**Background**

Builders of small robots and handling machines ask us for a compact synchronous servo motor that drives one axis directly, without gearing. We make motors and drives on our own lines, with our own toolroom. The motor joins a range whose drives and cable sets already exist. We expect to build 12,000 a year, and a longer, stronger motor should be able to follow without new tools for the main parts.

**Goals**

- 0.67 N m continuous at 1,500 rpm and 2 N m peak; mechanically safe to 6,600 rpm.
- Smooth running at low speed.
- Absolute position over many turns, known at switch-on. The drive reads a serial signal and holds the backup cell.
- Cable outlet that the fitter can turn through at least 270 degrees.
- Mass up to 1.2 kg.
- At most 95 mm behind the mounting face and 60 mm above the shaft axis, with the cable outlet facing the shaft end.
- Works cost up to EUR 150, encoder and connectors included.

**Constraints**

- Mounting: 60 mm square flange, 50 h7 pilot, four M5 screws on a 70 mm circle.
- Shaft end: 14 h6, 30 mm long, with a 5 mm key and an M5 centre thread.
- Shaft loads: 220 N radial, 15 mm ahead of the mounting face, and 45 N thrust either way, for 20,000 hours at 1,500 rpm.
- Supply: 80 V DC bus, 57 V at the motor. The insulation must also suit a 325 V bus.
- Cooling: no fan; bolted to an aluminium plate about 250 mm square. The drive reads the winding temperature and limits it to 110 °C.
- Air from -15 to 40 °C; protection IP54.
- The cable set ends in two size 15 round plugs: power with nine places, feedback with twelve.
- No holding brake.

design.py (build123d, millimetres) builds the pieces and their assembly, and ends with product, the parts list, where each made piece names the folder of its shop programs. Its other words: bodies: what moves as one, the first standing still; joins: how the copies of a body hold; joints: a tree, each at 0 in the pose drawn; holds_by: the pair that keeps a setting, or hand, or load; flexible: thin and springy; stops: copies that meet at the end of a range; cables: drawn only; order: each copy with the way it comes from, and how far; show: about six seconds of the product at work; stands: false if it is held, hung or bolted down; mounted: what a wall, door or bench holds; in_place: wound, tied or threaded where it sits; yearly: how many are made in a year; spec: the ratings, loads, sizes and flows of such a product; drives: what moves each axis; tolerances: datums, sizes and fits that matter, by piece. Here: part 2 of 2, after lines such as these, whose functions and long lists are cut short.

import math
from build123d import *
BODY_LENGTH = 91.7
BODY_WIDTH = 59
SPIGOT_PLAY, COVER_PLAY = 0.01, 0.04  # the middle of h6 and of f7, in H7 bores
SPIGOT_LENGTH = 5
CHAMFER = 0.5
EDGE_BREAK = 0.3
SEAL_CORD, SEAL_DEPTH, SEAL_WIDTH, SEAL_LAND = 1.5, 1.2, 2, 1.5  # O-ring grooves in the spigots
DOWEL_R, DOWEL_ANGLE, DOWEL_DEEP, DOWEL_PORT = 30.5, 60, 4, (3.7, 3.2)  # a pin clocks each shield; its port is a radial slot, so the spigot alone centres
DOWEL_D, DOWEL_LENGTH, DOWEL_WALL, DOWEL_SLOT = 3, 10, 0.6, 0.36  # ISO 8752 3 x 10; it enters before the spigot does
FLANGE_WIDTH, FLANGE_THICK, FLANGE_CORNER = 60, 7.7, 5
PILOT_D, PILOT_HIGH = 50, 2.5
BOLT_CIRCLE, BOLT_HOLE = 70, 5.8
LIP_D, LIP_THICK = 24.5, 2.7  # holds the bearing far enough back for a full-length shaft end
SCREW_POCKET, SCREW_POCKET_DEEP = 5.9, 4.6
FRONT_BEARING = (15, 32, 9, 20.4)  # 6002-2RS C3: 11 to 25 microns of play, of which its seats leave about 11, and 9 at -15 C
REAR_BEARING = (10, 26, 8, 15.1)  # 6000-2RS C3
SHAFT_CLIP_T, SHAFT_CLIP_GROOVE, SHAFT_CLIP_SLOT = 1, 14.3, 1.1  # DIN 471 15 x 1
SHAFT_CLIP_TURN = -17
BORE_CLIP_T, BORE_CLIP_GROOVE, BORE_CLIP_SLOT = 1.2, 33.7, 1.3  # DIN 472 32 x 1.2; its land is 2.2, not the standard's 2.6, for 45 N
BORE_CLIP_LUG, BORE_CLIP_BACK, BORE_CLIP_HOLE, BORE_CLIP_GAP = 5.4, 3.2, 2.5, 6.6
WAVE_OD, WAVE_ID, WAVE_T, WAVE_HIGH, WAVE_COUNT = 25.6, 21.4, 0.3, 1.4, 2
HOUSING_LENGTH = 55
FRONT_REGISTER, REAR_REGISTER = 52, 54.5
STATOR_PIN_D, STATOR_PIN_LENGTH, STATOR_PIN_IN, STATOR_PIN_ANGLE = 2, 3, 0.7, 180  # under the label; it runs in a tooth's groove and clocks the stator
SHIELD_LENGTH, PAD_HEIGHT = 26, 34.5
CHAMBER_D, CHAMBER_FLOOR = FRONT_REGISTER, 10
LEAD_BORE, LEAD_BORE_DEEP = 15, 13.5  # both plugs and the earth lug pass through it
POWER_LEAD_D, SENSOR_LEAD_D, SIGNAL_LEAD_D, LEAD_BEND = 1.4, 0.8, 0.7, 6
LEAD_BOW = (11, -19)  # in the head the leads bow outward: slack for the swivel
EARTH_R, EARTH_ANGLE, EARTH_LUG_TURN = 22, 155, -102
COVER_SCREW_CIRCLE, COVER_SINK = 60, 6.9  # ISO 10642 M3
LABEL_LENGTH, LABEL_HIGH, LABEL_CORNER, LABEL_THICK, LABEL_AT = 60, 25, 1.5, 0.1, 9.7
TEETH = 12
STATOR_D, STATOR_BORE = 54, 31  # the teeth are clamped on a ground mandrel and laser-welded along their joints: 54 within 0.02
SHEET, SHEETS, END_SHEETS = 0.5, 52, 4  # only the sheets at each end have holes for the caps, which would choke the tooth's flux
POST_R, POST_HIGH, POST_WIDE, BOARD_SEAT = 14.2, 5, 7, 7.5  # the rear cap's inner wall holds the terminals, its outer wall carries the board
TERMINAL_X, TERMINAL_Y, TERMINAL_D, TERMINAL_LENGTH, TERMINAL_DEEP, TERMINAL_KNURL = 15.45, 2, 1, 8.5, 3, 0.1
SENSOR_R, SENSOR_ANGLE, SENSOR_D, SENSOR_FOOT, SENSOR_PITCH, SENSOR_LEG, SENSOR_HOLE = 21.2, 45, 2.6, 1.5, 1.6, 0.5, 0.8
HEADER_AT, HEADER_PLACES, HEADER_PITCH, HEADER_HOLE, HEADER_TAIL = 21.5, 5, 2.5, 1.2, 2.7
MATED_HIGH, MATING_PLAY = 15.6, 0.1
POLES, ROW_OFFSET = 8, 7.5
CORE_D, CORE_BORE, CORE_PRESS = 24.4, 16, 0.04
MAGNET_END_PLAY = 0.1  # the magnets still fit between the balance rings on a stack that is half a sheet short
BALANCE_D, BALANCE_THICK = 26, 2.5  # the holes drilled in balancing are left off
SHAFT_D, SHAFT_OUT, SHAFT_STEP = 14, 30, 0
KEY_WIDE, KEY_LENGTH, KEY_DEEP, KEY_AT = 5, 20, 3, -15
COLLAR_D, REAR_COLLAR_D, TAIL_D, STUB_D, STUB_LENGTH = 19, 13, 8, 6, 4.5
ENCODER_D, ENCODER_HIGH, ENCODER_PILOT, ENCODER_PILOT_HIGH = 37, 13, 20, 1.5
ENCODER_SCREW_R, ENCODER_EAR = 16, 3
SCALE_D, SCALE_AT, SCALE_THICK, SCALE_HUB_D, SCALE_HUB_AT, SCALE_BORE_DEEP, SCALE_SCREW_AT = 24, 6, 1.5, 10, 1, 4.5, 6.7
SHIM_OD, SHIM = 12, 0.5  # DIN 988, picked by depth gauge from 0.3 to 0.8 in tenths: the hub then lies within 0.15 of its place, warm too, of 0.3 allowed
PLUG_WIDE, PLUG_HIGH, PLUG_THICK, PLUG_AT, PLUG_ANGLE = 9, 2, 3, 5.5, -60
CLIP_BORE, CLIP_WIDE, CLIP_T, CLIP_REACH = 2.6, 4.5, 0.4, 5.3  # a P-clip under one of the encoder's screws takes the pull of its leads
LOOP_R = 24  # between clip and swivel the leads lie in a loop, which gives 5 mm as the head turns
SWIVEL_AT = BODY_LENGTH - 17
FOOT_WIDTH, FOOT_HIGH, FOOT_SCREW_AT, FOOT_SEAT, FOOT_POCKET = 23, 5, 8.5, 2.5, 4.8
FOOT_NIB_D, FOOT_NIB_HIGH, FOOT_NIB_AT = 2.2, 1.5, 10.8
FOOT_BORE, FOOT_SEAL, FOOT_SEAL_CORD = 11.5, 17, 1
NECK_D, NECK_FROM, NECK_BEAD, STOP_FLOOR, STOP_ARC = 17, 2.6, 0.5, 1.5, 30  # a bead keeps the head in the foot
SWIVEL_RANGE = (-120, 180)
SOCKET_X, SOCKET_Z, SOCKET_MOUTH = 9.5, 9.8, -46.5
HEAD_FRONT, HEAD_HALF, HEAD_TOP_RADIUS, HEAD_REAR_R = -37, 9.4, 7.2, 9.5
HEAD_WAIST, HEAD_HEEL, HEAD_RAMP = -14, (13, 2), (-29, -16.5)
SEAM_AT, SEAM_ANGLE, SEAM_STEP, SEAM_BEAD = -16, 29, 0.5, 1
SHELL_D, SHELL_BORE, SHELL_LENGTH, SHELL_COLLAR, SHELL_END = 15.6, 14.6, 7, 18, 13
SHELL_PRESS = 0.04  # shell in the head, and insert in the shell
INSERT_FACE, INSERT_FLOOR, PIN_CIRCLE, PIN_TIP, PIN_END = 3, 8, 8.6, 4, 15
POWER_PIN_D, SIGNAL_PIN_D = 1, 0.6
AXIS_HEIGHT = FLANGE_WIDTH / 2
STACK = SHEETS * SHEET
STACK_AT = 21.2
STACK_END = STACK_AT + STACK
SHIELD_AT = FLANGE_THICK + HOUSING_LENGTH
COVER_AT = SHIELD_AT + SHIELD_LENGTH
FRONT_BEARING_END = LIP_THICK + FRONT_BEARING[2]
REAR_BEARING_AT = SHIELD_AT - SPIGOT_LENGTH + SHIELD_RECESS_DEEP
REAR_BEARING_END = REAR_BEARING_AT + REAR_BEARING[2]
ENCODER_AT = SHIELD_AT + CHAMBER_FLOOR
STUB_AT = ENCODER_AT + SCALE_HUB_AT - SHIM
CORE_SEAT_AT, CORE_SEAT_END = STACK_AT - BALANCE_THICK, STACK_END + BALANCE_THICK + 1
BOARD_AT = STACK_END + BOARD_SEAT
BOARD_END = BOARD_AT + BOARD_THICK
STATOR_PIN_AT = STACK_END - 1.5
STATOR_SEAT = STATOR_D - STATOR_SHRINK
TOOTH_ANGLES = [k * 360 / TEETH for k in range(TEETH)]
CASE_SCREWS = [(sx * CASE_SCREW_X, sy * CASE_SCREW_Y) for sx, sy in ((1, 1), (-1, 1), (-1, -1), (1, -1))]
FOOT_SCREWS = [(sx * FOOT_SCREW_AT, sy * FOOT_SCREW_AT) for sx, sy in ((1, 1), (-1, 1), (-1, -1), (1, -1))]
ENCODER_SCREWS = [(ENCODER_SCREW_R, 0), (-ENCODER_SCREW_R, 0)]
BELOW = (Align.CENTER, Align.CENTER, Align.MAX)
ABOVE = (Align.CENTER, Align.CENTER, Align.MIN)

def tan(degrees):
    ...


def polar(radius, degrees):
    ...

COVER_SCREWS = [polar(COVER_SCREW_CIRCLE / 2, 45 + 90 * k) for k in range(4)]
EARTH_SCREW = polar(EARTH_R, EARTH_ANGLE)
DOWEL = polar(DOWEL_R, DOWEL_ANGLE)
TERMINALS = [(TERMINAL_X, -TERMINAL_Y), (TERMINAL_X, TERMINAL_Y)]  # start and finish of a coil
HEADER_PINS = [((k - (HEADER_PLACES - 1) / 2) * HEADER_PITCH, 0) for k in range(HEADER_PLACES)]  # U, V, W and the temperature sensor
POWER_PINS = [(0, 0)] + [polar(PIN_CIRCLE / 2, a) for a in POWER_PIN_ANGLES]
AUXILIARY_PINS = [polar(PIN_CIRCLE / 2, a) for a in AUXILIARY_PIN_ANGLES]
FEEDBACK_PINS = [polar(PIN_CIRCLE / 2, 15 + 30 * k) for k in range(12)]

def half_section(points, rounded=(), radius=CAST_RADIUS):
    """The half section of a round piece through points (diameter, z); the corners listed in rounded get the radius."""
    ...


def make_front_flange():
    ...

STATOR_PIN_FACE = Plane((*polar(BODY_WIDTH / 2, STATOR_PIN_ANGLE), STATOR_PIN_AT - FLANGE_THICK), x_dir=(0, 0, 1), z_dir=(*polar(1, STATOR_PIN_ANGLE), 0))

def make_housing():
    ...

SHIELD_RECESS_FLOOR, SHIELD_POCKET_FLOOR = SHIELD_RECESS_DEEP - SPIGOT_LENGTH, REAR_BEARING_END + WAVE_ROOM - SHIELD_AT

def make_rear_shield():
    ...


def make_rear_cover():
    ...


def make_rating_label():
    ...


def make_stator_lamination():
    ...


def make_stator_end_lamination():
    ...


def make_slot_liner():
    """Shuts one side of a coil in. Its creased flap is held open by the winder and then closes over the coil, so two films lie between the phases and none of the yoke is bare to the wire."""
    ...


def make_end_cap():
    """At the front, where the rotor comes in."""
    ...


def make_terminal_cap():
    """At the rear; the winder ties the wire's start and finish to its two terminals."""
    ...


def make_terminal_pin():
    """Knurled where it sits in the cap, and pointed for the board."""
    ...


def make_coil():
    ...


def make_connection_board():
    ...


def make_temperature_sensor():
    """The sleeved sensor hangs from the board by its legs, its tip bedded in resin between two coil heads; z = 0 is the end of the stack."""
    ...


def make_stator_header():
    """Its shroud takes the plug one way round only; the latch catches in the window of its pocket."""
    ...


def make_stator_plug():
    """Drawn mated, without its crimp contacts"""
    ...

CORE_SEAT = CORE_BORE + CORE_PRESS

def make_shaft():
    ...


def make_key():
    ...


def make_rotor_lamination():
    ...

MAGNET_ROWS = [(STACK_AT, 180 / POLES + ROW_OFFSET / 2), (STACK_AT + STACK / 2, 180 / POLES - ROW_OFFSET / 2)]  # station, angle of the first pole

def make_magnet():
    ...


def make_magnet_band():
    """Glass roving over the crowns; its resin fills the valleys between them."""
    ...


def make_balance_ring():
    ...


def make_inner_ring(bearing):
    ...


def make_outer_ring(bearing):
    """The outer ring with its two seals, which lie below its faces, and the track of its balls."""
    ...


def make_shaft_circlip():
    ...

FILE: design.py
def make_bore_circlip():
    outer = BORE_CLIP_GROOVE / 2
    reach, across = outer - BORE_CLIP_LUG + BORE_CLIP_HOLE, BORE_CLIP_GAP / 2 + BORE_CLIP_HOLE
    turn = math.asin(across / reach)
    with BuildPart() as ring:
        with BuildSketch() as flat:
            Circle(outer + BORE_CLIP_BACK)
            with Locations((0, -0.2 * BORE_CLIP_BACK)):
                Circle(outer - 0.8 * BORE_CLIP_BACK, mode=Mode.SUBTRACT)  # off centre: the ring thins toward its lugs
            with Locations(Location((0, 0, 0), math.degrees(turn))):
                with Locations((-BORE_CLIP_GAP / 4, -outer)):
                    Rectangle(2 * BORE_CLIP_HOLE + BORE_CLIP_GAP / 2, 2 * BORE_CLIP_LUG)
            mirror(about=Plane.YZ)
            Circle(outer, mode=Mode.INTERSECT)
            Rectangle(BORE_CLIP_GAP, 2 * outer, align=(Align.CENTER, Align.MAX), mode=Mode.SUBTRACT)
            fillet(flat.vertices(), 0.2 * BORE_CLIP_BACK)
            with Locations(*[(side * across, -reach * math.cos(turn)) for side in (-1, 1)]):
                Circle(BORE_CLIP_HOLE / 2, mode=Mode.SUBTRACT)
        extrude(amount=BORE_CLIP_T)
    return ring.part


def make_wave_washer():
    wave = (WAVE_HIGH - WAVE_T) / 2
    rims = [Edge.make_spline([(*polar(d / 2, a), wave + wave * math.cos(math.radians(3 * a))) for a in range(0, 360, 10)], periodic=True) for d in (WAVE_ID, WAVE_OD)]
    with BuildPart() as washer:
        extrude(Face.make_surface_from_curves(*rims), amount=WAVE_T, dir=(0, 0, 1))
    return washer.part


def make_case_dowel():
    with BuildPart() as pin:
        Cylinder(DOWEL_D / 2, DOWEL_LENGTH, align=BELOW)
        chamfer(pin.edges().filter_by(GeomType.CIRCLE), DOWEL_WALL / 2)
        Hole(DOWEL_D / 2 - DOWEL_WALL)
        with Locations((0, -DOWEL_D / 2)):
            Box(DOWEL_SLOT, DOWEL_D, DOWEL_LENGTH, align=BELOW, mode=Mode.SUBTRACT)
    return pin.part


def make_stator_pin():
    with BuildPart() as pin:
        Cylinder(STATOR_PIN_D / 2, STATOR_PIN_LENGTH, align=ABOVE)
        chamfer(pin.edges().filter_by(GeomType.CIRCLE), STATOR_PIN_D / 10)
    return pin.part


def make_o_ring(bore, cord):
    with BuildPart() as ring:
        Torus((bore + cord) / 2, cord / 2)
    return ring.part


def socket_screw(section, key, top, deep):
    with BuildPart() as screw:
        revolve(half_section(section), Axis.Z)
        with BuildSketch(Plane.XY.offset(top)):
            RegularPolygon(key / 2, 6, major_radius=False)
        extrude(amount=-deep, mode=Mode.SUBTRACT)
    return screw.part


def make_cap_screw(d, length):
    """ISO 4762."""
    head, key = {2.5: (4.5, 2), 3: (5.5, 2.5)}[d]
    return socket_screw([(0, -length), (0.76 * d, -length), (d, 0.12 * d - length), (d, 0), (head, 0), (head, 0.9 * d), (head - 0.2 * d, d), (0, d)], key, d, 0.55 * d)


def make_cover_screw():
    """ISO 10642 M3 x 8."""
    return socket_screw([(0, -8), (2.4, -8), (3, -7.7), (3, -1.86), (6.72, 0), (0, 0)], 2, 0, 1.3)


LUG_THICK, LUG_REACH, LUG_BARREL, LOCK_THICK = 0.8, 9.5, 3, 0.4


def make_earth_lug():
    """DIN 46234 3-1, its barrel along x."""
    with BuildPart() as lug:
        with BuildSketch():
            Circle(3)
            Rectangle(LUG_REACH - 3, 2.4, align=(Align.MIN, Align.CENTER))
            Circle(1.6, mode=Mode.SUBTRACT)
        extrude(amount=LUG_THICK)
        with BuildSketch(Plane.YZ.offset(LUG_REACH)):
            with Locations((0, LUG_BARREL / 2)):
                Circle(LUG_BARREL / 2)
        extrude(amount=-4.5)
        with Locations(Plane((LUG_REACH, 0, LUG_BARREL / 2), z_dir=(1, 0, 0))):
            Cylinder(0.8, 1, align=BELOW, mode=Mode.SUBTRACT)
    return lug.part


def make_lock_washer():
    """DIN 6797 A 3.2, pressed flat."""
    with BuildPart() as washer:
        with BuildSketch():
            Circle(3)
            Circle(1.6, mode=Mode.SUBTRACT)
            with PolarLocations(3, 6):
                Rectangle(1.4, 1.2, mode=Mode.SUBTRACT)
        extrude(amount=LOCK_THICK)
    return washer.part


ENCODER_SOCKET = Location((*polar(ENCODER_D / 2, PLUG_ANGLE), PLUG_AT), PLUG_ANGLE - 90)


def make_encoder_scanner():
    room, throat = SCALE_D + 2, SHIM_OD + 2
    pilot = ENCODER_PILOT - 0.02
    with BuildPart() as scanner:
        revolve(half_section([(throat, -ENCODER_PILOT_HIGH), (pilot - 2 * EDGE_BREAK, -ENCODER_PILOT_HIGH), (pilot, EDGE_BREAK - ENCODER_PILOT_HIGH), (pilot, 0), (ENCODER_D, 0),
                              (ENCODER_D, ENCODER_HIGH - CHAMFER), (ENCODER_D - 2 * CHAMFER, ENCODER_HIGH), (throat, ENCODER_HIGH), (throat, SCALE_AT + SCALE_THICK + 0.7),
                              (room, SCALE_AT + SCALE_THICK + 0.7), (room, SCALE_AT - 1), (throat, SCALE_AT - 1)]), Axis.Z)
        with BuildSketch(Plane.XY.offset(ENCODER_EAR)):
            with Locations(*[(x + math.copysign(2.5, x), y) for x, y in ENCODER_SCREWS]):
                SlotCenterToCenter(5, 5)
        extrude(amount=ENCODER_HIGH, mode=Mode.SUBTRACT)
        with Locations(*ENCODER_SCREWS):
            Hole(1.45)
        with Locations(ENCODER_SOCKET):
            Box(PLUG_WIDE, 2 * PLUG_HIGH, PLUG_THICK, mode=Mode.SUBTRACT)  # the socket
            with Locations((PLUG_WIDE / 4, 0, PLUG_THICK / 2)):
                Box(1, 2 * PLUG_HIGH, 1, mode=Mode.SUBTRACT)
    return scanner.part


def make_encoder_scale():
    """The scale on its blind hollow hub; z = 0 is the scanner's seat."""
    end = SCALE_HUB_AT + SCALE_BORE_DEEP
    with BuildPart() as scale_hub:
        revolve(half_section([(STUB_D + 0.02, SCALE_HUB_AT + EDGE_BREAK), (STUB_D + 2 * EDGE_BREAK, SCALE_HUB_AT), (SCALE_HUB_D, SCALE_HUB_AT), (SCALE_HUB_D, SCALE_AT), (SCALE_D, SCALE_AT), (SCALE_D, SCALE_AT + SCALE_THICK),
                              (STUB_D, SCALE_AT + SCALE_THICK), (STUB_D, SCALE_SCREW_AT), (3.2, SCALE_SCREW_AT),
                              (3.2, end), (STUB_D + 0.02, end)]), Axis.Z)
    return scale_hub.part


def make_encoder_plug():
    with BuildPart() as plug:
        Box(PLUG_WIDE + 0.04, 2 * PLUG_HIGH, PLUG_THICK)
        with Locations((PLUG_WIDE / 4, 0, PLUG_THICK / 2)):
            Box(1, 2 * PLUG_HIGH, 1)  # its key
    return plug.part


def make_encoder_shim():
    with BuildPart() as shim:
        Cylinder(SHIM_OD / 2, SHIM, align=ABOVE)
        Hole(STUB_D / 2 + 0.03)
    return shim.part


CLIP_LOOP = (CLIP_REACH, CLIP_BORE / 2 + CLIP_T)


def make_lead_clip():
    """Drawn shut, about its screw; the leads run along y."""
    with BuildPart() as clip:
        with BuildSketch():
            Circle(CLIP_WIDE / 2)
            Rectangle(CLIP_REACH, CLIP_WIDE, align=(Align.MIN, Align.CENTER))
            Circle(1.35, mode=Mode.SUBTRACT)
        extrude(amount=2 * CLIP_T)
        with Locations(Plane((CLIP_LOOP[0], 0, CLIP_LOOP[1]), z_dir=(0, 1, 0))):
            Cylinder(CLIP_BORE / 2 + CLIP_T, CLIP_WIDE)
            Cylinder(CLIP_BORE / 2, CLIP_WIDE, mode=Mode.SUBTRACT)
    return clip.part


def stop_block(angle):
    with BuildSketch() as block:
        Polygon((0, 0), polar(NECK_D, angle - STOP_ARC / 2), polar(NECK_D, angle + STOP_ARC / 2), align=None)
        Circle(NECK_D / 2, mode=Mode.INTERSECT)
        Circle(FOOT_BORE / 2, mode=Mode.SUBTRACT)
    return block.sketch


def make_connector_foot():
    groove, pilot, bead = FOOT_SEAL + FOOT_SEAL_CORD, LEAD_BORE - 0.1, NECK_D + 2 * NECK_BEAD
    with BuildPart() as foot:
        with BuildSketch():
            RectangleRounded(FOOT_WIDTH, FOOT_WIDTH, 0.8)
        extrude(amount=FOOT_HIGH)
        with Locations(*[(side * FOOT_NIB_AT, FOOT_NIB_AT, FOOT_HIGH) for side in (1, -1)]):
            Cylinder(FOOT_NIB_D / 2, FOOT_NIB_HIGH, align=BELOW)  # a nib on each rear corner
        Cylinder(pilot / 2, 1.5, align=BELOW)
        revolve(half_section([(0, -2), (FOOT_BORE, -2), (FOOT_BORE, STOP_FLOOR), (NECK_D, STOP_FLOOR), (NECK_D, NECK_FROM + 0.6), (bead, NECK_FROM + 0.6),
                              (bead, NECK_FROM + 1.6), (NECK_D, NECK_FROM + 1.6), (NECK_D, FOOT_HIGH), (0, FOOT_HIGH)]), Axis.Z, mode=Mode.SUBTRACT)
        revolve(half_section([(groove - 1.4, 0), (groove + 1.4, 0), (groove + 1.4, 0.75), (groove - 1.4, 0.75)]), Axis.Z, mode=Mode.SUBTRACT)
        with Locations((0, 0, STOP_FLOOR)):
            add(extrude(stop_block(SWIVEL_RANGE[1] + STOP_ARC), amount=NECK_FROM - STOP_FLOOR - 0.1, mode=Mode.PRIVATE))
        with BuildSketch(Plane.XY.offset(FOOT_SEAT)):
            with Locations(*FOOT_SCREWS):
                Circle(FOOT_POCKET / 2)
            with Locations(*[(x + math.copysign(FOOT_POCKET / 2, x), y - FOOT_POCKET / 2) for x, y in FOOT_SCREWS if y < 0]):
                RectangleRounded(2 * FOOT_POCKET + 0.2, 2 * FOOT_POCKET + 0.2, FOOT_POCKET / 2 + 0.1)  # the front corners are stepped
        extrude(amount=FOOT_HIGH, mode=Mode.SUBTRACT)
        with Locations(*FOOT_SCREWS):
            Hole(1.4)
    return foot.part


def head_section(inset):
    """Across the two barrels, which a flat back joins."""
    half, radius = HEAD_HALF - inset, HEAD_TOP_RADIUS - inset
    with BuildSketch(Plane.XZ.offset(-HEAD_FRONT)) as section:
        with Locations((0, SOCKET_Z)):
            Rectangle(2 * (SOCKET_X + half), half, align=(Align.CENTER, Align.MIN))
            fillet(section.vertices().group_by(Axis.Y)[-1], radius)
            Rectangle(2 * SOCKET_X, half + 2)
            with GridLocations(2 * SOCKET_X, 0, 2, 1):
                Circle(half)
            if not inset:
                with GridLocations(2 * (SOCKET_X + half) - 0.6, 0, 2, 1):
                    with Locations((0, 2.2)):
                        Circle(0.6)  # a fine rib along each side
                with GridLocations(2 * (SOCKET_X + half) - 0.4, 0, 2, 1):
                    with Locations((0, half - 1.9)):
                        Circle(2, mode=Mode.SUBTRACT)  # and a flute above it
    return section.sketch


def head_plan(inset):
    """From above: the barrels close in toward the swivel."""
    side, heel = SOCKET_X + HEAD_HALF - inset, HEAD_HEEL[0] - inset
    rear = polar(HEAD_REAR_R - inset, 52)
    with BuildSketch() as plan:
        with BuildLine():
            Polyline(rear, (heel, HEAD_HEEL[1] - inset / 2), (side, HEAD_WAIST), (side, HEAD_FRONT + 3 * inset), (-side, HEAD_FRONT + 3 * inset),
                     (-side, HEAD_WAIST), (-heel, HEAD_HEEL[1] - inset / 2), (-rear[0], rear[1]))
            ThreePointArc(rear, (0, HEAD_REAR_R - inset), (-rear[0], rear[1]))
        make_face()
    return plan.sketch


def make_connector_head():
    length, top = HEAD_REAR_R - HEAD_FRONT, SOCKET_Z + HEAD_HALF
    seam = Plane((0, SEAM_AT, SOCKET_Z), x_dir=(1, 0, 0), z_dir=(0, -tan(SEAM_ANGLE), 1))
    neck, bead = NECK_D - 0.1, NECK_D + 2 * NECK_BEAD - 0.1
    with BuildPart(mode=Mode.PRIVATE) as hood:
        extrude(head_section(0), amount=length, dir=(0, 1, 0))
        split(bisect_by=seam, keep=Keep.TOP)
    with BuildPart(mode=Mode.PRIVATE) as rim:  # the body's rim runs along the hood's seam
        extrude(head_section(SEAM_STEP / 2), amount=length, dir=(0, 1, 0))
        extrude(head_plan(-SEAM_STEP), amount=top, dir=(0, 0, 1), mode=Mode.INTERSECT)
        split(bisect_by=seam.offset(-SEAM_BEAD), keep=Keep.TOP)
    with BuildPart() as head:
        extrude(head_section(SEAM_STEP), amount=length, dir=(0, 1, 0))
        extrude(head_plan(0), amount=top, dir=(0, 0, 1), mode=Mode.INTERSECT)
        add(rim.part)
        with BuildSketch(Plane.YZ):
            Polygon((HEAD_RAMP[0], 0), (length, 0), (length, FOOT_HIGH + 0.2), (HEAD_RAMP[1], FOOT_HIGH + 0.2), align=None)
        extrude(amount=BODY_WIDTH, both=True, mode=Mode.SUBTRACT)  # clears the foot as it swivels
        add(hood.part)
        with Locations(*[(side * (HEAD_HEEL[0] - 0.6), HEAD_HEEL[1] - 0.8, SOCKET_Z - 1) for side in (1, -1)]):
            Cylinder(1.1, HEAD_HALF + 1, align=ABOVE)  # the hood's catches
        revolve(half_section([(0, NECK_FROM), (neck, NECK_FROM), (neck, NECK_FROM + 0.65), (bead, NECK_FROM + 0.65), (bead, NECK_FROM + 1.55), (neck, NECK_FROM + 1.55),
                              (neck, FOOT_HIGH), (bead + 0.6, FOOT_HIGH), (bead + 0.6, FOOT_HIGH + 1), (0, FOOT_HIGH + 1)]), Axis.Z)
        with Locations((0, 0, STOP_FLOOR + 0.1)):
            add(extrude(stop_block(0), amount=NECK_FROM - STOP_FLOOR, mode=Mode.PRIVATE) & Cylinder(neck / 2, 2 * FOOT_HIGH, mode=Mode.PRIVATE))
        Cylinder(FOOT_BORE / 2, SOCKET_Z, align=ABOVE, mode=Mode.SUBTRACT)
        with Locations((0, 0, FOOT_HIGH + 1.5)):
            add(extrude(head_plan(2.8), amount=top - FOOT_HIGH - 4, dir=(0, 0, 1), mode=Mode.PRIVATE), mode=Mode.SUBTRACT)  # room for the leads
        with Locations(*[Plane((side * SOCKET_X, HEAD_FRONT, SOCKET_Z), z_dir=(0, -1, 0)) for side in (1, -1)]):
            Cylinder((SHELL_D - SHELL_PRESS) / 2, SHELL_END - (HEAD_FRONT - SOCKET_MOUTH), align=BELOW, mode=Mode.SUBTRACT)
            Cylinder(SHELL_BORE / 2 - 1, 13, align=BELOW, mode=Mode.SUBTRACT)
    return head.part


def make_socket_shell():
    shoulder = HEAD_FRONT - SOCKET_MOUTH
    with BuildPart() as shell:
        revolve(half_section([(SHELL_BORE, 0), (SHELL_D - 0.4, 0), (SHELL_D, 0.3), (SHELL_D, SHELL_LENGTH), (SHELL_COLLAR, SHELL_LENGTH), (SHELL_COLLAR, shoulder),
                              (SHELL_D, shoulder), (SHELL_D, SHELL_END), (SHELL_BORE, SHELL_END)], rounded=(4,), radius=1), Axis.Z)
        with BuildSketch(Plane.XY.offset(CHAMFER)):
            with PolarLocations(SHELL_D / 2, 2):
                Rectangle(0.7, 0.8)
            with PolarLocations(SHELL_D / 2, 2, 90):
                Rectangle(0.7, 2.6)
        extrude(amount=SHELL_LENGTH)  # keys for the plug
    return shell.part


def insert_cup():
    with BuildPart() as cup:
        revolve(half_section([(SHELL_BORE - 0.6, CHAMFER), (SHELL_BORE + SHELL_PRESS, CHAMFER), (SHELL_BORE + SHELL_PRESS, SHELL_END), (0, SHELL_END), (0, INSERT_FLOOR), (SHELL_BORE - 0.6, INSERT_FLOOR)]), Axis.Z)
    return cup.part


def make_power_insert():
    with BuildPart() as insert:
        add(insert_cup())
        with BuildSketch(Plane.XY.offset(INSERT_FACE)):
            Circle(PIN_CIRCLE / 2 + 1.6)
            Rectangle(SHELL_BORE, SHELL_BORE, align=(Align.CENTER, Align.MAX), mode=Mode.SUBTRACT)
            Circle(PIN_CIRCLE / 2)
            with Locations(*AUXILIARY_PINS):
                Circle(1, mode=Mode.SUBTRACT)
            with Locations(*POWER_PINS):
                Circle(1.1, mode=Mode.SUBTRACT)
        extrude(amount=INSERT_FLOOR - INSERT_FACE)
        with Locations(*POWER_PINS):
            Hole(POWER_PIN_D / 2)
        with Locations(*AUXILIARY_PINS):
            Hole(SIGNAL_PIN_D / 2)
    return insert.part


def make_feedback_insert():
    with BuildPart() as insert:
        add(insert_cup())
        with BuildSketch(Plane.XY.offset(INSERT_FACE)):
            Circle(PIN_CIRCLE / 2 - 0.5)
            Circle(PIN_CIRCLE / 2 - 1.5, mode=Mode.SUBTRACT)
            with Locations(*FEEDBACK_PINS):
                Circle(0.9, mode=Mode.SUBTRACT)
        extrude(amount=INSERT_FLOOR - INSERT_FACE)
        with Locations(*FEEDBACK_PINS):
            Hole(SIGNAL_PIN_D / 2)
    return insert.part


def make_contact_pin(d):
    with BuildPart() as pin:
        revolve(half_section([(0, PIN_TIP), (d / 2, PIN_TIP), (d, PIN_TIP + d / 2), (d, INSERT_FLOOR - 0.6), (d + 0.5, INSERT_FLOOR), (d, INSERT_FLOOR),
                              (d, SHELL_END), (d + 0.8, SHELL_END), (d + 0.8, PIN_END), (0, PIN_END)]), Axis.Z)
    return pin.part


# ---------------------------------------------------------------- places

MOTOR = Location(Plane((0, 0, AXIS_HEIGHT), x_dir=(-1, 0, 0), z_dir=(0, 1, 0)))
CONNECTOR = Location((0, SWIVEL_AT, AXIS_HEIGHT + PAD_HEIGHT))
POWER_SOCKET, FEEDBACK_SOCKET = [CONNECTOR * Location(Plane((side * SOCKET_X, SOCKET_MOUTH, SOCKET_Z), x_dir=(-1, 0, 0), z_dir=(0, 1, 0))) for side in (1, -1)]
TURNED_OVER = Rot(180, 0, 0)
SEAL_AT = SEAL_LAND + SEAL_WIDTH / 2


def at(station, angle=0, xy=(0, 0)):
    return MOTOR * Pos(*xy, station) * Rot(0, 0, angle)


EARTH_LUG = at(ENCODER_AT, EARTH_ANGLE + EARTH_LUG_TURN, EARTH_SCREW)
HEADER = at(BOARD_END, 0, (0, HEADER_AT))
ENCODER_PLUG = at(ENCODER_AT) * ENCODER_SOCKET
LEAD_CLIP = at(ENCODER_AT + ENCODER_EAR, 0, ENCODER_SCREWS[0])

if __name__ == "__main__":
    lamination, end_lamination, core_lamination = make_stator_lamination(), make_stator_end_lamination(), make_rotor_lamination()
    cap, terminal_cap, terminal, liner, coil = make_end_cap(), make_terminal_cap(), make_terminal_pin(), make_slot_liner(), make_coil()
    dowel, wave_washer = make_case_dowel(), make_wave_washer()
    magnet, balance_ring, shell = make_magnet(), make_balance_ring(), make_socket_shell()
    case_screw, cover_screw, m3_screw, m25_screw = make_cap_screw(3, 65), make_cover_screw(), make_cap_screw(3, 6), make_cap_screw(2.5, 8)
    power_pin, signal_pin, spigot_seal = make_contact_pin(POWER_PIN_D), make_contact_pin(SIGNAL_PIN_D), make_o_ring(49.5, SEAL_CORD)
    middle = STACK_AT + STACK / 2
    assembly = Compound(children=[
        at(0) * make_front_flange(),  # Front flange-1
        at(FLANGE_THICK) * make_housing(),  # Housing-1
        at(SHIELD_AT) * make_rear_shield(),  # Rear shield-1
        at(COVER_AT) * make_rear_cover(),  # Rear cover-1
        Location(Plane((BODY_WIDTH / 2, LABEL_AT + LABEL_LENGTH / 2, AXIS_HEIGHT), x_dir=(0, 1, 0), z_dir=(1, 0, 0))) * make_rating_label(),  # Rating label-1
        *[at(SCREW_POCKET_DEEP, 0, xy) * TURNED_OVER * case_screw for xy in CASE_SCREWS],  # Case screw, thread lock
        *[at(BODY_LENGTH - (COVER_SINK - 6.72) / 2, 0, xy) * cover_screw for xy in COVER_SCREWS],  # Cover screw, thread lock
        *[at(station, 0, DOWEL) * dowel for station in (FLANGE_THICK - DOWEL_DEEP + DOWEL_LENGTH, SHIELD_AT + DOWEL_DEEP)],  # Case dowel
        at(STATOR_PIN_AT, STATOR_PIN_ANGLE) * Pos(STATOR_D / 2 - STATOR_PIN_IN, 0, 0) * Rot(0, 90, 0) * make_stator_pin(),  # Stator pin-1
        *[at(station) * spigot_seal for station in (FLANGE_THICK + SEAL_AT, COVER_AT - SEAL_AT)],  # Spigot O-ring
        at(SHIELD_AT - SEAL_AT) * make_o_ring(52, SEAL_CORD),  # Shield O-ring-1
        *[at(STACK_AT + k * SHEET, a) * lamination for a in TOOTH_ANGLES for k in range(END_SHEETS, SHEETS - END_SHEETS)],  # Stator lamination
        *[at(station + k * SHEET, a) * end_lamination for a in TOOTH_ANGLES for station in (STACK_AT, STACK_END - END_SHEETS * SHEET) for k in range(END_SHEETS)],  # Stator end lamination
        *[at(STACK_AT, a) * TURNED_OVER * cap for a in TOOTH_ANGLES],  # End cap
        *[at(STACK_END, a) * terminal_cap for a in TOOTH_ANGLES],  # Terminal cap
        *[at(STACK_END + POST_HIGH - TERMINAL_DEEP, a) * Pos(*xy) * terminal for a in TOOTH_ANGLES for xy in TERMINALS],  # Terminal pin

        *[place * liner for a in TOOTH_ANGLES for place in (at(middle, a), at(middle, a) * TURNED_OVER)],  # Slot liner
        *[at(middle, a) * coil for a in TOOTH_ANGLES],  # Coil
        at(BOARD_AT) * make_connection_board(),  # Connection board-1
        at(STACK_END, SENSOR_ANGLE) * make_temperature_sensor(),  # Temperature sensor-1
        HEADER * make_stator_header(),  # Stator header-1
        HEADER * make_stator_plug(),  # Stator plug-1
        at(0) * make_shaft(),  # Shaft-1
        at(KEY_AT, 0, (SHAFT_D / 2 - KEY_DEEP, 0)) * Rot(0, 90, 0) * make_key(),  # Key-1
        *[at(STACK_AT + k * SHEET) * core_lamination for k in range(SHEETS // 2)],  # Rotor lamination
        *[at(middle + (k + 1) * SHEET) * TURNED_OVER * core_lamination for k in range(SHEETS // 2)],  # Rotor lamination
        *[at(station + MAGNET_END_PLAY, first + k * 360 / POLES) * magnet for station, first in MAGNET_ROWS for k in range(POLES)],  # Magnet
        at(STACK_AT) * make_magnet_band(),  # Magnet band-1
        *[at(station) * balance_ring for station in (CORE_SEAT_AT, STACK_END)],  # Balance ring
        at(LIP_THICK) * make_outer_ring(FRONT_BEARING),  # Front bearing outer ring-1
        at(LIP_THICK) * make_inner_ring(FRONT_BEARING),  # Front bearing inner ring-1
        at(REAR_BEARING_AT) * make_outer_ring(REAR_BEARING),  # Rear bearing outer ring-1
        at(REAR_BEARING_AT) * make_inner_ring(REAR_BEARING),  # Rear bearing inner ring-1
        at(LIP_THICK - SHAFT_CLIP_T, SHAFT_CLIP_TURN) * make_shaft_circlip(),  # Shaft circlip-1
        at(FRONT_BEARING_END) * make_bore_circlip(),  # Bore circlip-1
        *[at(REAR_BEARING_END + k * WAVE_T) * wave_washer for k in range(WAVE_COUNT)],  # Wave washer
        at(STUB_AT) * make_encoder_shim(),  # Encoder shim-1
        at(ENCODER_AT) * make_encoder_scanner(),  # Encoder scanner-1
        at(ENCODER_AT) * make_encoder_scale(),  # Encoder scale-1
        ENCODER_PLUG * make_encoder_plug(),  # Encoder plug-1
        LEAD_CLIP * make_lead_clip(),  # Lead clip-1
        at(ENCODER_AT + SCALE_SCREW_AT) * m3_screw,  # Scale screw, thread lock-1
        at(ENCODER_AT + LUG_THICK + LOCK_THICK, 0, EARTH_SCREW) * m3_screw,  # Earth screw-1
        at(ENCODER_AT + LUG_THICK, 0, EARTH_SCREW) * make_lock_washer(),  # Lock washer-1
        EARTH_LUG * make_earth_lug(),  # Earth lug-1
        *[at(ENCODER_AT + ENCODER_EAR + under, 0, xy) * m25_screw for xy, under in zip(ENCODER_SCREWS, (2 * CLIP_T, 0))],  # Screw M2.5, thread lock
        *[CONNECTOR * Pos(*xy, FOOT_SEAT) * m25_screw for xy in FOOT_SCREWS],  # Screw M2.5, thread lock
        CONNECTOR * Pos(0, 0, 0.375) * make_o_ring(FOOT_SEAL, FOOT_SEAL_CORD),  # Foot O-ring-1
        CONNECTOR * make_connector_foot(),  # Connector foot-1
        CONNECTOR * make_connector_head(),  # Connector head-1
        *[socket * shell for socket in (POWER_SOCKET, FEEDBACK_SOCKET)],  # Socket shell
        POWER_SOCKET * make_power_insert(),  # Power insert-1
        FEEDBACK_SOCKET * make_feedback_insert(),  # Feedback insert-1
        *[POWER_SOCKET * Pos(*xy) * power_pin for xy in POWER_PINS],  # Power pin
        *[socket * Pos(*xy) * signal_pin for socket, pins in ((POWER_SOCKET, AUXILIARY_PINS), (FEEDBACK_SOCKET, FEEDBACK_PINS)) for xy in pins],  # Signal pin
    ])


# ---------------------------------------------------------------- product


def copies(name, first, last=None):
    return [f"{name}-{n}" for n in range(first, (last or first) + 1)]


def batch(name, size, k):
    return copies(name, k * size + 1, (k + 1) * size)


def point(place, *xyz):
    return [round(v, 3) for v in (place * Pos(*xyz)).position]


FRONT, REAR, UP, DOWN = [0, -1, 0], [0, 1, 0], [0, 0, 1], [0, 0, -1]
TOOTH_STACKS = [batch("Stator end lamination", END_SHEETS, 2 * k) + batch("Stator lamination", SHEETS - 2 * END_SHEETS, k) + batch("Stator end lamination", END_SHEETS, 2 * k + 1)
                for k in range(TEETH)]
CORE_STACK, MAGNETS = copies("Rotor lamination", 1, SHEETS), copies("Magnet", 1, 2 * POLES)
CORE_PACKS = [batch("Rotor lamination", SHEETS // 2, k) for k in range(2)]
HEAD_PARTS = ["Connector head-1", *copies("Socket shell", 1, 2), "Power insert-1", "Feedback insert-1", *copies("Power pin", 1, len(POWER_PINS)),
              *copies("Signal pin", 1, len(AUXILIARY_PINS) + len(FEEDBACK_PINS))]
TWIN_CONNECTOR = "angled swivel twin connector, size 15: power 9 pins 14 A 630 V, feedback 12 pins, IP67"
ENCODER = "bearingless inductive multi-turn absolute encoder 37 mm, 16 lines, 18 bit, serial, 3.6 to 14 V"
DRIVE_END_BEARING = "sealed deep-groove ball bearing 6002-2RS C3, 15 x 32 x 9"
FLOATING_BEARING = "sealed deep-groove ball bearing 6000-2RS C3, 10 x 26 x 8"
BLACK = "#38373d paint"


def outward(angle):
    x, y = polar(1, angle)
    return [round(-x, 4), 0, round(y, 4)]


def bonded(pack):
    """The strip carries bonding varnish: the sheets leave the die's heated choke as one pack."""
    return [[a, b, "glue"] for a, b in zip(pack, pack[1:])]


def stacked(pack):
    return [{"put": pack[:1]}, *[{"put": [sheet], "from": REAR, "travel": 3} for sheet in pack[1:]]]


def tooth_joins(k):
    stack, coil, cap, terminal_cap = TOOTH_STACKS[k], f"Coil-{k + 1}", f"End cap-{k + 1}", f"Terminal cap-{k + 1}"
    return [*bonded(stack),
            *[[part, coil, "glue"] for part in (cap, terminal_cap, *batch("Slot liner", 2, k))], [cap, stack[0], "glue"], [terminal_cap, stack[-1], "glue"],
            *[[pin, part, how] for pin in batch("Terminal pin", 2, k) for part, how in ((terminal_cap, "press"), (coil, "solder"), ("Connection board-1", "solder"))],
            [stack[SHEETS // 2], TOOTH_STACKS[k - 1][SHEETS // 2], "weld"],  # a laser seam on the outside, 0.3 deep, 3 J/mm, along the whole joint; listed at one sheet
            [stack[SHEETS // 2], "Housing-1", "glue"]]  # shrunk and bonded over all the sheets, listed at one


def tooth_steps(k):
    side = outward(TOOTH_ANGLES[k] + 90)
    return [{"put": [f"@tooth pack {k + 1}"]},
            {"put": [f"Slot liner-{2 * k + 1}"], "from": side, "travel": 8}, {"put": [f"Slot liner-{2 * k + 2}"], "from": [-v for v in side], "travel": 8},
            {"put": [f"End cap-{k + 1}"], "from": FRONT, "travel": 5}, {"put": [f"Terminal cap-{k + 1}"], "from": REAR, "travel": 5},
            {"put": batch("Terminal pin", 2, k), "from": REAR, "travel": 8},
            {"put": [f"Coil-{k + 1}"], "in_place": "wound"}]


def lead(d, colour, start, neck, socket, pin):
    """A lead from its start in the motor, up through the swivel at neck (x, y), to the crimp barrel of its pin."""
    bow, high = math.copysign(LEAD_BOW[0], socket.position.X), FOOT_HIGH + 1 + LEAD_BEND + neck[1]
    return {"d": d, "finish": f"{colour} plastic", "through": [
        *[["frame", place, way] for place, way in start], ["frame", point(CONNECTOR, *neck, -6), UP], ["connector head", point(CONNECTOR, *neck, FOOT_HIGH + 1), UP],
        ["connector head", point(CONNECTOR, neck[0], -LEAD_BEND, high), FRONT], ["connector head", point(CONNECTOR, neck[0] + bow, LEAD_BOW[1], high - 1), FRONT],
        ["connector head", point(socket, *pin, PIN_END), FRONT]]}


def from_stator_plug(k):
    return [(point(HEADER, *HEADER_PINS[k], MATED_HIGH - 1), REAR), (point(HEADER, *HEADER_PINS[k], MATED_HIGH), REAR)]


def from_encoder_plug(k):
    """Out of the plug, gathered into a bundle, through the clip, and in a loop round the encoder."""
    across, along = BUNDLE[k]
    station, clip_r = ENCODER_AT + ENCODER_EAR + CLIP_LOOP[1] + along, ENCODER_SCREW_R + CLIP_REACH
    return [(point(ENCODER_PLUG, k - (len(BUNDLE) - 1) / 2, PLUG_HIGH, 0), outward(PLUG_ANGLE)),
            (point(at(station, PLUG_ANGLE / 2), LOOP_R + across, 0, 0), outward(PLUG_ANGLE / 2 + 90)),
            *[(point(at(station), clip_r + across, side * CLIP_WIDE / 2, 0), UP) for side in (-1, 1)],
            *[(point(at(station, a), r + across, 0, 0), outward(a + 90)) for r, a in ((LOOP_R, 35), (clip_r + 1, 65))]]


BUNDLE = [polar((CLIP_BORE - SIGNAL_LEAD_D) / 2, 45 * k) for k in range(8)]
PHASE_NECKS, SENSOR_NECKS, EARTH_NECK = ((3.4, 1.8), (1.9, 1.8), (0.4, 1.8)), ((-1.4, 0.4), (-2.6, 0.4)), (3.6, -0.4)
ENCODER_NECKS = [(-2.9 - across, 2.5 + along) for across, along in BUNDLE]


def spigot_fits(bore, root, way, play=SPIGOT_PLAY, size=(-0.009, 0.01)):
    """Both lands of a spigot, h6 on its bore's size unless another is given, and the floor of its O-ring groove."""
    lands = (SEAL_LAND / 2, SPIGOT_LENGTH - 2 * CHAMFER)
    return [*[{"at": [(bore - play) / 2, 0, root + way * z], "size": list(size)} for z in lands], {"at": [bore / 2 - SEAL_DEPTH, 0, root + way * SEAL_AT], "size": "js8"}]


product = {
    "name": "Synchronous servo motor, 60 mm flange",
    "yearly": 12000,
    "pieces": {
        "Front flange": {"folder": "front_flange", "material": "aluminium A380", "finish": "aluminium"},
        "Housing": {"folder": "housing", "material": "aluminium 6063-T6", "finish": BLACK},
        "Rear shield": {"folder": "rear_shield", "material": "aluminium 6063-T6", "finish": BLACK},
        "Rear cover": {"folder": "rear_cover", "material": "aluminium A380", "finish": BLACK},
        "Rating label": {"folder": "rating_label", "material": "PET", "finish": "white plastic"},  # self-adhesive, without its print
        "Shaft": {"folder": "shaft", "material": "steel C45", "finish": "bright steel"},
        "Stator lamination": {"folder": "stator_lamination", "material": "electrical steel M400-50A", "finish": "steel"},
        "Stator end lamination": {"folder": "stator_end_lamination", "material": "electrical steel M400-50A", "finish": "steel"},
        "Rotor lamination": {"folder": "rotor_lamination", "material": "electrical steel M400-50A", "finish": "steel"},
        "Balance ring": {"folder": "balance_ring", "material": "aluminium 6061-T6", "finish": "aluminium"},
        "End cap": {"folder": "end_cap", "material": "PA6-GF30 V0", "finish": "#e6dcc0 plastic"},
        "Terminal cap": {"folder": "terminal_cap", "material": "PA6-GF30 V0", "finish": "#e6dcc0 plastic"},
        "Slot liner": {"folder": "slot_liner", "material": "PET", "finish": "white plastic"},  # a class F polyester laminate
        "Connection board": {"folder": "connection_board", "material": "FR4", "finish": "green plastic"},
        "Coil": {"bought": "enamelled copper winding wire 0.4 grade 2, class H, 80 turns, 0.84 ohm, 5.6 A peak", "material": "copper", "finish": "copper", "grams": 7.1},
        "Magnet": {"bought": "NdFeB arc magnet N48SH, crowned, 9.2 x 2.8 x 12.8, nickel plated", "material": "neodymium magnet", "finish": "nickel", "grams": 2},
        "Magnet band": {"bought": "glass fibre banding tape with epoxy resin, class H", "material": "glass fibre and epoxy", "finish": "#d9cf9a plastic", "grams": 3.7},
        "Temperature sensor": {"bought": "silicon temperature sensor KTY83-110, sleeved, 1 mA", "material": "glass and PTFE", "finish": "black plastic", "grams": 0.08},
        "Terminal pin": {"bought": "knurled solder pin 1 x 8.5, tinned bronze, 8 A", "material": "phosphor bronze", "finish": "tin", "grams": 0.06},
        "Stator header": {"bought": "keyed board header, Nano-Fit, upright, 5 pins, 2.5 mm pitch, 6.5 A 250 V", "material": "LCP", "finish": "black plastic", "grams": 0.8},
        "Stator plug": {"bought": "keyed crimp plug with latch, Nano-Fit, 5 pins, 2.5 mm pitch, 6.5 A 250 V", "material": "PA6", "finish": "white plastic", "grams": 0.9},
        "Front bearing outer ring": {"bought": DRIVE_END_BEARING, "material": "bearing steel 100Cr6", "finish": "steel", "grams": 21},
        "Front bearing inner ring": {"bought": DRIVE_END_BEARING, "material": "bearing steel 100Cr6", "finish": "steel", "grams": 9},
        "Rear bearing outer ring": {"bought": FLOATING_BEARING, "material": "bearing steel 100Cr6", "finish": "steel", "grams": 14},
        "Rear bearing inner ring": {"bought": FLOATING_BEARING, "material": "bearing steel 100Cr6", "finish": "steel", "grams": 5},
        "Shaft circlip": {"bought": "shaft circlip DIN 471 15 x 1, groove 14.3 x 1.1", "material": "spring steel", "finish": "blackened spring steel", "grams": 0.7},
        "Bore circlip": {"bought": "bore circlip DIN 472 32 x 1.2, groove 33.7 x 1.3", "material": "spring steel", "finish": "blackened spring steel", "grams": 2.3},
        "Wave washer": {"bought": "wave spring washer for bearing 6000, 25.6 x 21.4 x 0.3, 40 N", "material": "spring steel", "finish": "bright steel", "grams": 0.4, "flexible": True},
        "Case dowel": {"bought": "slotted spring pin ISO 8752 3 x 10, heavy duty, 6.32 kN", "material": "spring steel", "finish": "oiled spring steel", "grams": 0.33, "flexible": True},
        "Stator pin": {"bought": "ISO2338 2x3", "finish": "bright steel"},
        "Encoder shim": {"bought": "shim ring 6 x 12 x 0.5, steel, DIN 988", "material": "steel strip, cold rolled", "finish": "steel", "grams": 0.33},
        "Lead clip": {"bought": "P-clip 2.5 mm, band 4.5 wide, plastic-coated steel, M2.5", "material": "steel", "finish": "black plastic", "grams": 0.3},
        "Key": {"bought": "parallel key DIN6885 A 5 x 5 x 20, steel C45", "material": "steel C45", "finish": "bright steel", "grams": 3.7},
        "Spigot O-ring": {"bought": "ORING 49.5x1.5", "material": "rubber NBR"},
        "Shield O-ring": {"bought": "ORING 52x1.5", "material": "rubber NBR"},
        "Foot O-ring": {"bought": "ORING 17x1", "material": "rubber NBR"},
        "Case screw, thread lock": {"bought": "ISO4762 M3x65", "finish": "zinc steel"},
        "Cover screw, thread lock": {"bought": "ISO10642 M3x8", "finish": "zinc steel"},
        "Scale screw, thread lock": {"bought": "ISO4762 M3x6", "finish": "zinc steel"},
        "Earth screw": {"bought": "ISO4762 M3x6", "finish": "zinc steel"},
        "Lock washer": {"bought": "toothed lock washer DIN 6797 A 3.2", "material": "spring steel", "finish": "zinc steel", "grams": 0.05},
        "Screw M2.5, thread lock": {"bought": "ISO4762 M2.5x8", "finish": "zinc steel"},
        "Earth lug": {"bought": "bare crimp ring terminal DIN 46234 M3, 0.5-1 mm2", "material": "copper", "finish": "tin", "grams": 0.5},
        "Encoder scanner": {"bought": ENCODER, "material": "aluminium", "finish": "aluminium", "grams": 16},
        "Encoder scale": {"bought": ENCODER, "material": "stainless steel", "finish": "steel", "grams": 4},
        "Encoder plug": {"bought": "keyed crimp plug, 8 pins, 1 mm pitch, 1 A", "material": "PA6", "finish": "white plastic", "grams": 0.3},
        "Connector foot": {"bought": TWIN_CONNECTOR, "material": "zinc", "finish": "#55545a paint", "grams": 10},
        "Connector head": {"bought": TWIN_CONNECTOR, "material": "zinc", "finish": "#55545a paint", "grams": 72},
        "Socket shell": {"bought": TWIN_CONNECTOR, "material": "brass", "finish": "chrome", "grams": 4},
        "Power insert": {"bought": TWIN_CONNECTOR, "material": "PBT", "finish": "#f07d28 plastic", "grams": 1.7},
        "Feedback insert": {"bought": TWIN_CONNECTOR, "material": "PBT", "finish": "#3f9638 plastic", "grams": 1.4},
        "Power pin": {"bought": TWIN_CONNECTOR, "material": "brass", "finish": "gold", "grams": 0.1},
        "Signal pin": {"bought": TWIN_CONNECTOR, "material": "brass", "finish": "gold", "grams": 0.05},
    },
    "bodies": {
        "frame": ["Front flange-1"],
        "rotor": ["Shaft-1", "Key-1", *CORE_STACK, *MAGNETS, "Magnet band-1", *copies("Balance ring", 1, 2), "Front bearing inner ring-1",
                  "Rear bearing inner ring-1", "Shaft circlip-1", "Encoder shim-1", "Encoder scale-1", "Scale screw, thread lock-1"],
        "connector head": HEAD_PARTS,
    },
    "joins": [
        *[join for k in range(TEETH) for join in tooth_joins(k)],
        *[[part, "Connection board-1", "solder"] for part in ("Stator header-1", "Temperature sensor-1")],
        *[["Temperature sensor-1", coil, "glue"] for coil in copies("Coil", 2, 3)],
        ["Stator plug-1", "Stator header-1", "snap"],
        ["Stator pin-1", "Housing-1", "press"],  # with retaining compound, which seals it
        ["Case dowel-1", "Front flange-1", "press"],
        ["Case dowel-2", "Rear shield-1", "press"],
        *[join for pack in CORE_PACKS for join in bonded(pack)],
        *[[part, "Shaft-1", "press"] for part in (*CORE_STACK, *copies("Balance ring", 1, 2))],
        *[[f"{end} bearing inner ring-1", "Shaft-1", "press"] for end in ("Front", "Rear")],  # drawn at the nominal size; the grip is in the tolerances
        ["Key-1", "Shaft-1", "press"],  # a tight transition fit
        *[[m, CORE_STACK[SHEETS // 4 + k // POLES * SHEETS // 2], "glue"] for k, m in enumerate(MAGNETS)],  # bonded to every sheet under it
        *[[m, "Magnet band-1", "glue"] for m in MAGNETS],
        ["Shaft circlip-1", "Shaft-1", "snap"],
        ["Bore circlip-1", "Front flange-1", "snap"],
        ["Encoder plug-1", "Encoder scanner-1", "press"],  # held by its contacts and a friction lock
        ["Rating label-1", "Housing-1", "glue"],
        *[[shell, "Connector head-1", "press"] for shell in copies("Socket shell", 1, 2)],
        ["Power insert-1", "Socket shell-1", "press"],
        ["Feedback insert-1", "Socket shell-2", "press"],
    ],
    "joints": [
        {"name": "shaft", "type": "hinge", "on": "frame", "moves": "rotor", "at": point(MOTOR, 0, 0, (LIP_THICK + FRONT_BEARING_END) / 2), "axis": FRONT},
        {"name": "swivel", "type": "hinge", "on": "frame", "moves": "connector head", "at": point(CONNECTOR, 0, 0, FOOT_HIGH), "axis": UP, "range": list(SWIVEL_RANGE),
         "holds_by": ["Connector foot-1", "Connector head-1"]},  # set by hand; the friction seal between the two isn't drawn
    ],
    "stops": [{"joint": "swivel", "at": end, "between": ["Connector head-1", "Connector foot-1"]} for end in SWIVEL_RANGE],
    "drives": [{"joint": "shaft", "by": ["Coil-1", "Magnet-1"], "rated": 0.67, "peak": 2, "speed": 1500 * 6, "brake": False}],
    # The servo drive stands in a cabinet; it has the stop circuit (safe torque off), and the leads end at the two sockets.
    # U, V, W: the drive's bridge on an 80 V bus (325 V at most), 57 V, 1.52 A at rated torque, 5.6 A peak; three 0.5 mm2 leads from the orange insert to the stator's plug; on the board, four coils in series a phase, in star.
    # Fed in the order U, V, W, the shaft turns clockwise, seen from its end (IEC 60034-8).
    # Earth: a 0.5 mm2 lead from the orange insert's middle pin to the lug on the shield.
    # Temperature sensor: 1 mA from the drive's input; two leads from the orange insert to the stator's plug.
    # Encoder: 12 V 50 mA and the 3.6 V backup cell, both in the drive, then clock and data; eight leads, in pairs, from the green insert through the clip to its plug.
    "cables": [
        *[lead(POWER_LEAD_D, colour, from_stator_plug(k), PHASE_NECKS[k], POWER_SOCKET, POWER_PINS[k + 1]) for k, colour in enumerate(("blue", "brown", "black"))],
        lead(POWER_LEAD_D, "#9acd32", [(point(EARTH_LUG, LUG_REACH - 1, 0, LUG_BARREL / 2), outward(EARTH_ANGLE + EARTH_LUG_TURN))], EARTH_NECK, POWER_SOCKET, POWER_PINS[0]),
        *[lead(SENSOR_LEAD_D, "white", from_stator_plug(k), neck, POWER_SOCKET, pin) for k, neck, pin in zip((3, 4), SENSOR_NECKS, AUXILIARY_PINS[::-4])],
        *[lead(SIGNAL_LEAD_D, colour, from_encoder_plug(k), ENCODER_NECKS[k], FEEDBACK_SOCKET, FEEDBACK_PINS[k + 1])
          for k, colour in enumerate(("red", "blue", "brown", "white", "violet", "yellow", "grey", "pink"))],
    ],
    "order": [
        *[{"group": f"tooth pack {k + 1}", "steps": stacked(pack)} for k, pack in enumerate(TOOTH_STACKS)],  # in the die
        *[{"group": f"core pack {k + 1}", "steps": stacked(pack)} for k, pack in enumerate(CORE_PACKS)],  # in the die
        *[{"group": f"tooth {k + 1}", "steps": tooth_steps(k)} for k in range(TEETH)],
        {"group": "terminal ring", "steps": [
            {"put": ["Connection board-1"]},
            {"put": ["Stator header-1"], "from": REAR, "travel": 6},
            {"put": ["Temperature sensor-1"], "from": FRONT, "travel": 6}]},
        {"group": "stator", "steps": [
            {"put": ["@tooth 1"]},
            *[{"put": [f"@tooth {k + 1}"], "from": FRONT, "travel": 45} for k in range(1, TEETH)],  # round the mandrel; a collet closes the ring for welding
            {"put": ["@terminal ring"], "from": REAR, "travel": 16}]},  # then the resin, which also coats the board's joints, and a ring gauge over the outside
        {"group": "rotor", "steps": [
            {"put": ["Shaft-1"]},
            *[{"put": [part], "from": REAR, "travel": 62} for part in ("Balance ring-1", "@core pack 1", "@core pack 2", "Balance ring-2")],  # the second pack turned over
            *[{"put": [m], "from": outward(MAGNET_ROWS[k // POLES][1] + k * 360 / POLES), "travel": 6} for k, m in enumerate(MAGNETS)],
            {"put": ["Magnet band-1"], "in_place": "wound"},
            {"put": ["Rear bearing outer ring-1", "Rear bearing inner ring-1"], "from": REAR, "travel": 20}]},
        {"group": "drive end", "steps": [
            {"put": ["Front flange-1"]},
            {"put": ["Case dowel-1"], "from": REAR, "travel": 8},
            {"put": ["Spigot O-ring-1"], "from": REAR, "travel": 8},
            {"put": ["Front bearing outer ring-1", "Front bearing inner ring-1"], "from": REAR, "travel": 16},
            {"put": ["Bore circlip-1"], "from": REAR, "travel": 8},
            {"put": ["@rotor"], "from": REAR, "travel": 48},
            {"put": ["Shaft circlip-1"], "from": FRONT, "travel": 35}]},
        {"group": "shield", "steps": [
            {"put": ["Rear shield-1"]},
            {"put": ["Case dowel-2"], "from": FRONT, "travel": 8},
            {"put": ["Shield O-ring-1"], "from": FRONT, "travel": 8},
            *[{"put": [washer], "from": FRONT, "travel": 16} for washer in copies("Wave washer", 1, WAVE_COUNT)[::-1]]]},  # nested, in a dab of grease
        {"group": "cover", "steps": [{"put": ["Rear cover-1"]}, {"put": ["Spigot O-ring-2"], "from": FRONT, "travel": 8}]},
        {"put": ["Housing-1"]},
        {"put": ["Stator pin-1"], "from": outward(STATOR_PIN_ANGLE), "travel": 6},
        {"put": ["@stator"], "from": REAR, "travel": 50},  # into the housing at 160 C, the header toward the top, a tooth's groove on the pin
        {"put": ["@shield"], "from": REAR, "travel": 15},
        {"put": ["@drive end"], "from": FRONT, "travel": 77},
        {"put": copies("Case screw, thread lock", 1, 4), "from": FRONT, "travel": 72},  # class 10.9, 0.9 N m
        {"put": ["Foot O-ring-1"], "from": UP, "travel": 5},
        # The connector comes with its leads, whose plugs and lug go down through the pad's bore first.
        {"put": ["Connector foot-1"], "from": UP, "travel": 8},
        {"put": copies("Screw M2.5, thread lock", 3, 6), "from": UP, "travel": 12},
        {"put": HEAD_PARTS, "from": UP, "travel": 15},
        {"put": ["Stator plug-1"], "from": REAR, "travel": 32},
        {"put": ["Earth lug-1"], "from": REAR, "travel": 20},
        {"put": ["Lock washer-1"], "from": REAR, "travel": 20},
        {"put": ["Earth screw-1"], "from": REAR, "travel": 24},
        {"put": ["Encoder shim-1"], "from": REAR, "travel": 18},  # picked from the height of the shaft's shoulder over the encoder's seat
        {"put": ["Encoder scanner-1", "Encoder scale-1"], "from": REAR, "travel": 22},
        {"put": ["Scale screw, thread lock-1", "Screw M2.5, thread lock-2"], "from": REAR, "travel": 24},
        {"put": ["Encoder plug-1"], "path": [[(PLUG_HIGH + 0.5) * v for v in outward(PLUG_ANGLE)], [0, 16, 0]]},
        {"put": ["Lead clip-1"], "from": REAR, "travel": 16},
        {"put": ["Screw M2.5, thread lock-1"], "from": REAR, "travel": 24},
        {"put": ["@cover"], "from": REAR, "travel": 12},
        {"put": copies("Cover screw, thread lock", 1, 4), "from": REAR, "travel": 12},
        {"put": ["Rating label-1"], "from": [1, 0, 0], "travel": 5},
        {"put": ["Key-1"], "from": [-1, 0, 0], "travel": 8},
    ],
    "show": [
        {"move": {"swivel": 180}, "seconds": 1.2},
        {"move": {"shaft": 90}, "seconds": 0.6},
        {"move": {"shaft": -180}, "seconds": 0.9},
        {"move": {"shaft": 1080}, "seconds": 2.2, "steady": True},
        {"move": {"swivel": 0}, "seconds": 1.2},
    ],
    # The general class holds for machined faces. With the fits below a bearing lies 0.075 off the stator's axis at the most, of 0.35 of air gap,
    # and the two are 6.4 minutes out of line; the placed faces hold the wave washers' room and the encoder's shoulder within 0.18.
    "tolerances": {
        "Front flange": {"general": "ISO 2768-fH", "datums": [[FRONT_REGISTER / 2 + 2, 0, FLANGE_THICK], [(FRONT_REGISTER - SPIGOT_PLAY) / 2, 0, FLANGE_THICK + SEAL_LAND / 2]], "features": [
            *spigot_fits(FRONT_REGISTER, FLANGE_THICK, 1),
            {"at": [PILOT_D / 2, 0, -PILOT_HIGH / 2], "size": "h7", "position": 0.03},
            {"at": [FRONT_BEARING[1] / 2, 0, FRONT_BEARING_END / 2], "size": [-0.006, 0.01], "position": 0.02, "ra": 0.8},  # J6
            {"at": [FRONT_BEARING[1] / 2 - 1, 0, LIP_THICK], "place": 0.03}]},
        "Rear shield": {"general": "ISO 2768-fH", "datums": [[REAR_REGISTER / 2 + 1, 0, 0], [(REAR_REGISTER - SPIGOT_PLAY) / 2, 0, -SEAL_LAND / 2]], "features": [
            *spigot_fits(REAR_REGISTER, 0, -1),
            {"at": [REAR_BEARING[1] / 2, 0, SHIELD_POCKET_FLOOR / 2], "size": "H7", "position": 0.02, "ra": 0.8},
            {"at": [ENCODER_PILOT / 2, 0, CHAMBER_FLOOR - 1], "size": "H7", "position": 0.02},
            {"at": [CHAMBER_D / 2, 0, SHIELD_LENGTH - SEAL_AT], "size": "H7"},
            {"at": [REAR_BEARING[1] / 2 - 1, 0, SHIELD_POCKET_FLOOR], "place": 0.05},
            {"at": [0, -ENCODER_SCREW_R, CHAMBER_FLOOR], "place": 0.05}]},
        "Housing": {"general": "ISO 2768-fH", "datums": [[FRONT_REGISTER / 2 + 2, 0, 0], [FRONT_REGISTER / 2, 0, SPIGOT_LENGTH]], "features": [
            {"at": [FRONT_REGISTER / 2, 0, SPIGOT_LENGTH], "size": "H7"},
            {"at": [STATOR_SEAT / 2, 0, HOUSING_LENGTH / 2], "size": "JS7", "position": 0.025},
            {"at": [REAR_REGISTER / 2, 0, HOUSING_LENGTH - SPIGOT_LENGTH], "size": "H7", "position": 0.025},
            {"at": point(STATOR_PIN_FACE.location, STATOR_PIN_D / 2, 0, -1), "size": "H7"},
            {"at": [REAR_REGISTER / 2 + 1.5, 0, HOUSING_LENGTH], "place": 0.05}]},
        "Rear cover": {"general": "ISO 2768-fH", "datums": [[CHAMBER_D / 2 + 2, 0, 0], [(CHAMBER_D - COVER_PLAY) / 2, 0, -SEAL_LAND / 2]],
                       "features": spigot_fits(CHAMBER_D, 0, -1, COVER_PLAY, (-0.02, 0.01))},  # f7
        "Balance ring": {"general": "ISO 2768-fH", "datums": [[BALANCE_D / 2 - 1, 0, 0], [CORE_BORE / 2, 0, BALANCE_THICK / 2]], "features": [
            {"at": [CORE_BORE / 2, 0, BALANCE_THICK / 2], "size": "JS7"}]},
        "Shaft": {"general": "ISO 2768-fH", "datums": [[COLLAR_D / 2 - 1, 0, FRONT_BEARING_END], [FRONT_BEARING[0] / 2, 0, FRONT_BEARING_END / 2]], "features": [
            {"at": [-SHAFT_D / 2, 0, KEY_AT], "size": "h6", "ra": 0.8},
            {"at": [SHAFT_D / 2 - KEY_DEEP / 2, 0, KEY_AT + KEY_LENGTH / 2], "size": [-0.012, 0.018]},  # the keyway, 5 P9: 4.958 to 4.988
            {"at": [REAR_COLLAR_D / 2 - 0.5, 0, REAR_BEARING_AT], "place": 0.05},
            {"at": [(STUB_D + TAIL_D) / 4, 0, STUB_AT], "place": 0.05},
            {"at": [-CORE_SEAT / 2, 0, STACK_AT + STACK / 2], "size": "js6"},
            {"at": [STUB_D / 2, 0, STUB_AT + STUB_LENGTH / 2], "size": "h6"},
            {"at": [FRONT_BEARING[0] / 2, 0, FRONT_BEARING_END / 2], "size": [0, 0.009], "ra": 0.4},  # both seats are k5, which starts 0.001 higher
            {"at": [REAR_BEARING[0] / 2, 0, (REAR_BEARING_AT + REAR_BEARING_END) / 2], "size": [0, 0.007], "ra": 0.4}]},
    },
    "stands": False,
    "mounted": ["Front flange-1"],
    "spec": {
        "size": [FLANGE_WIDTH, SHAFT_OUT + BODY_LENGTH, None], "grams": 1110, "volts": 57, "watts": 105, "ip": 54, "rpm": 6600, "celsius": [-15, 40],
        "mates": [["Front flange-1", f"PCD {BOLT_CIRCLE}"], ["Shaft-1", "M5"]],
        "loads": [{"on": "Shaft-1", "newtons": 220, "way": DOWN, "at": point(MOTOR, 0, 0, KEY_AT)}, {"on": "Shaft-1", "newtons": 45, "way": REAR, "at": point(MOTOR, 0, 0, -SHAFT_OUT)},
                  {"joint": "shaft", "newton_metres": 2}],
    },
}
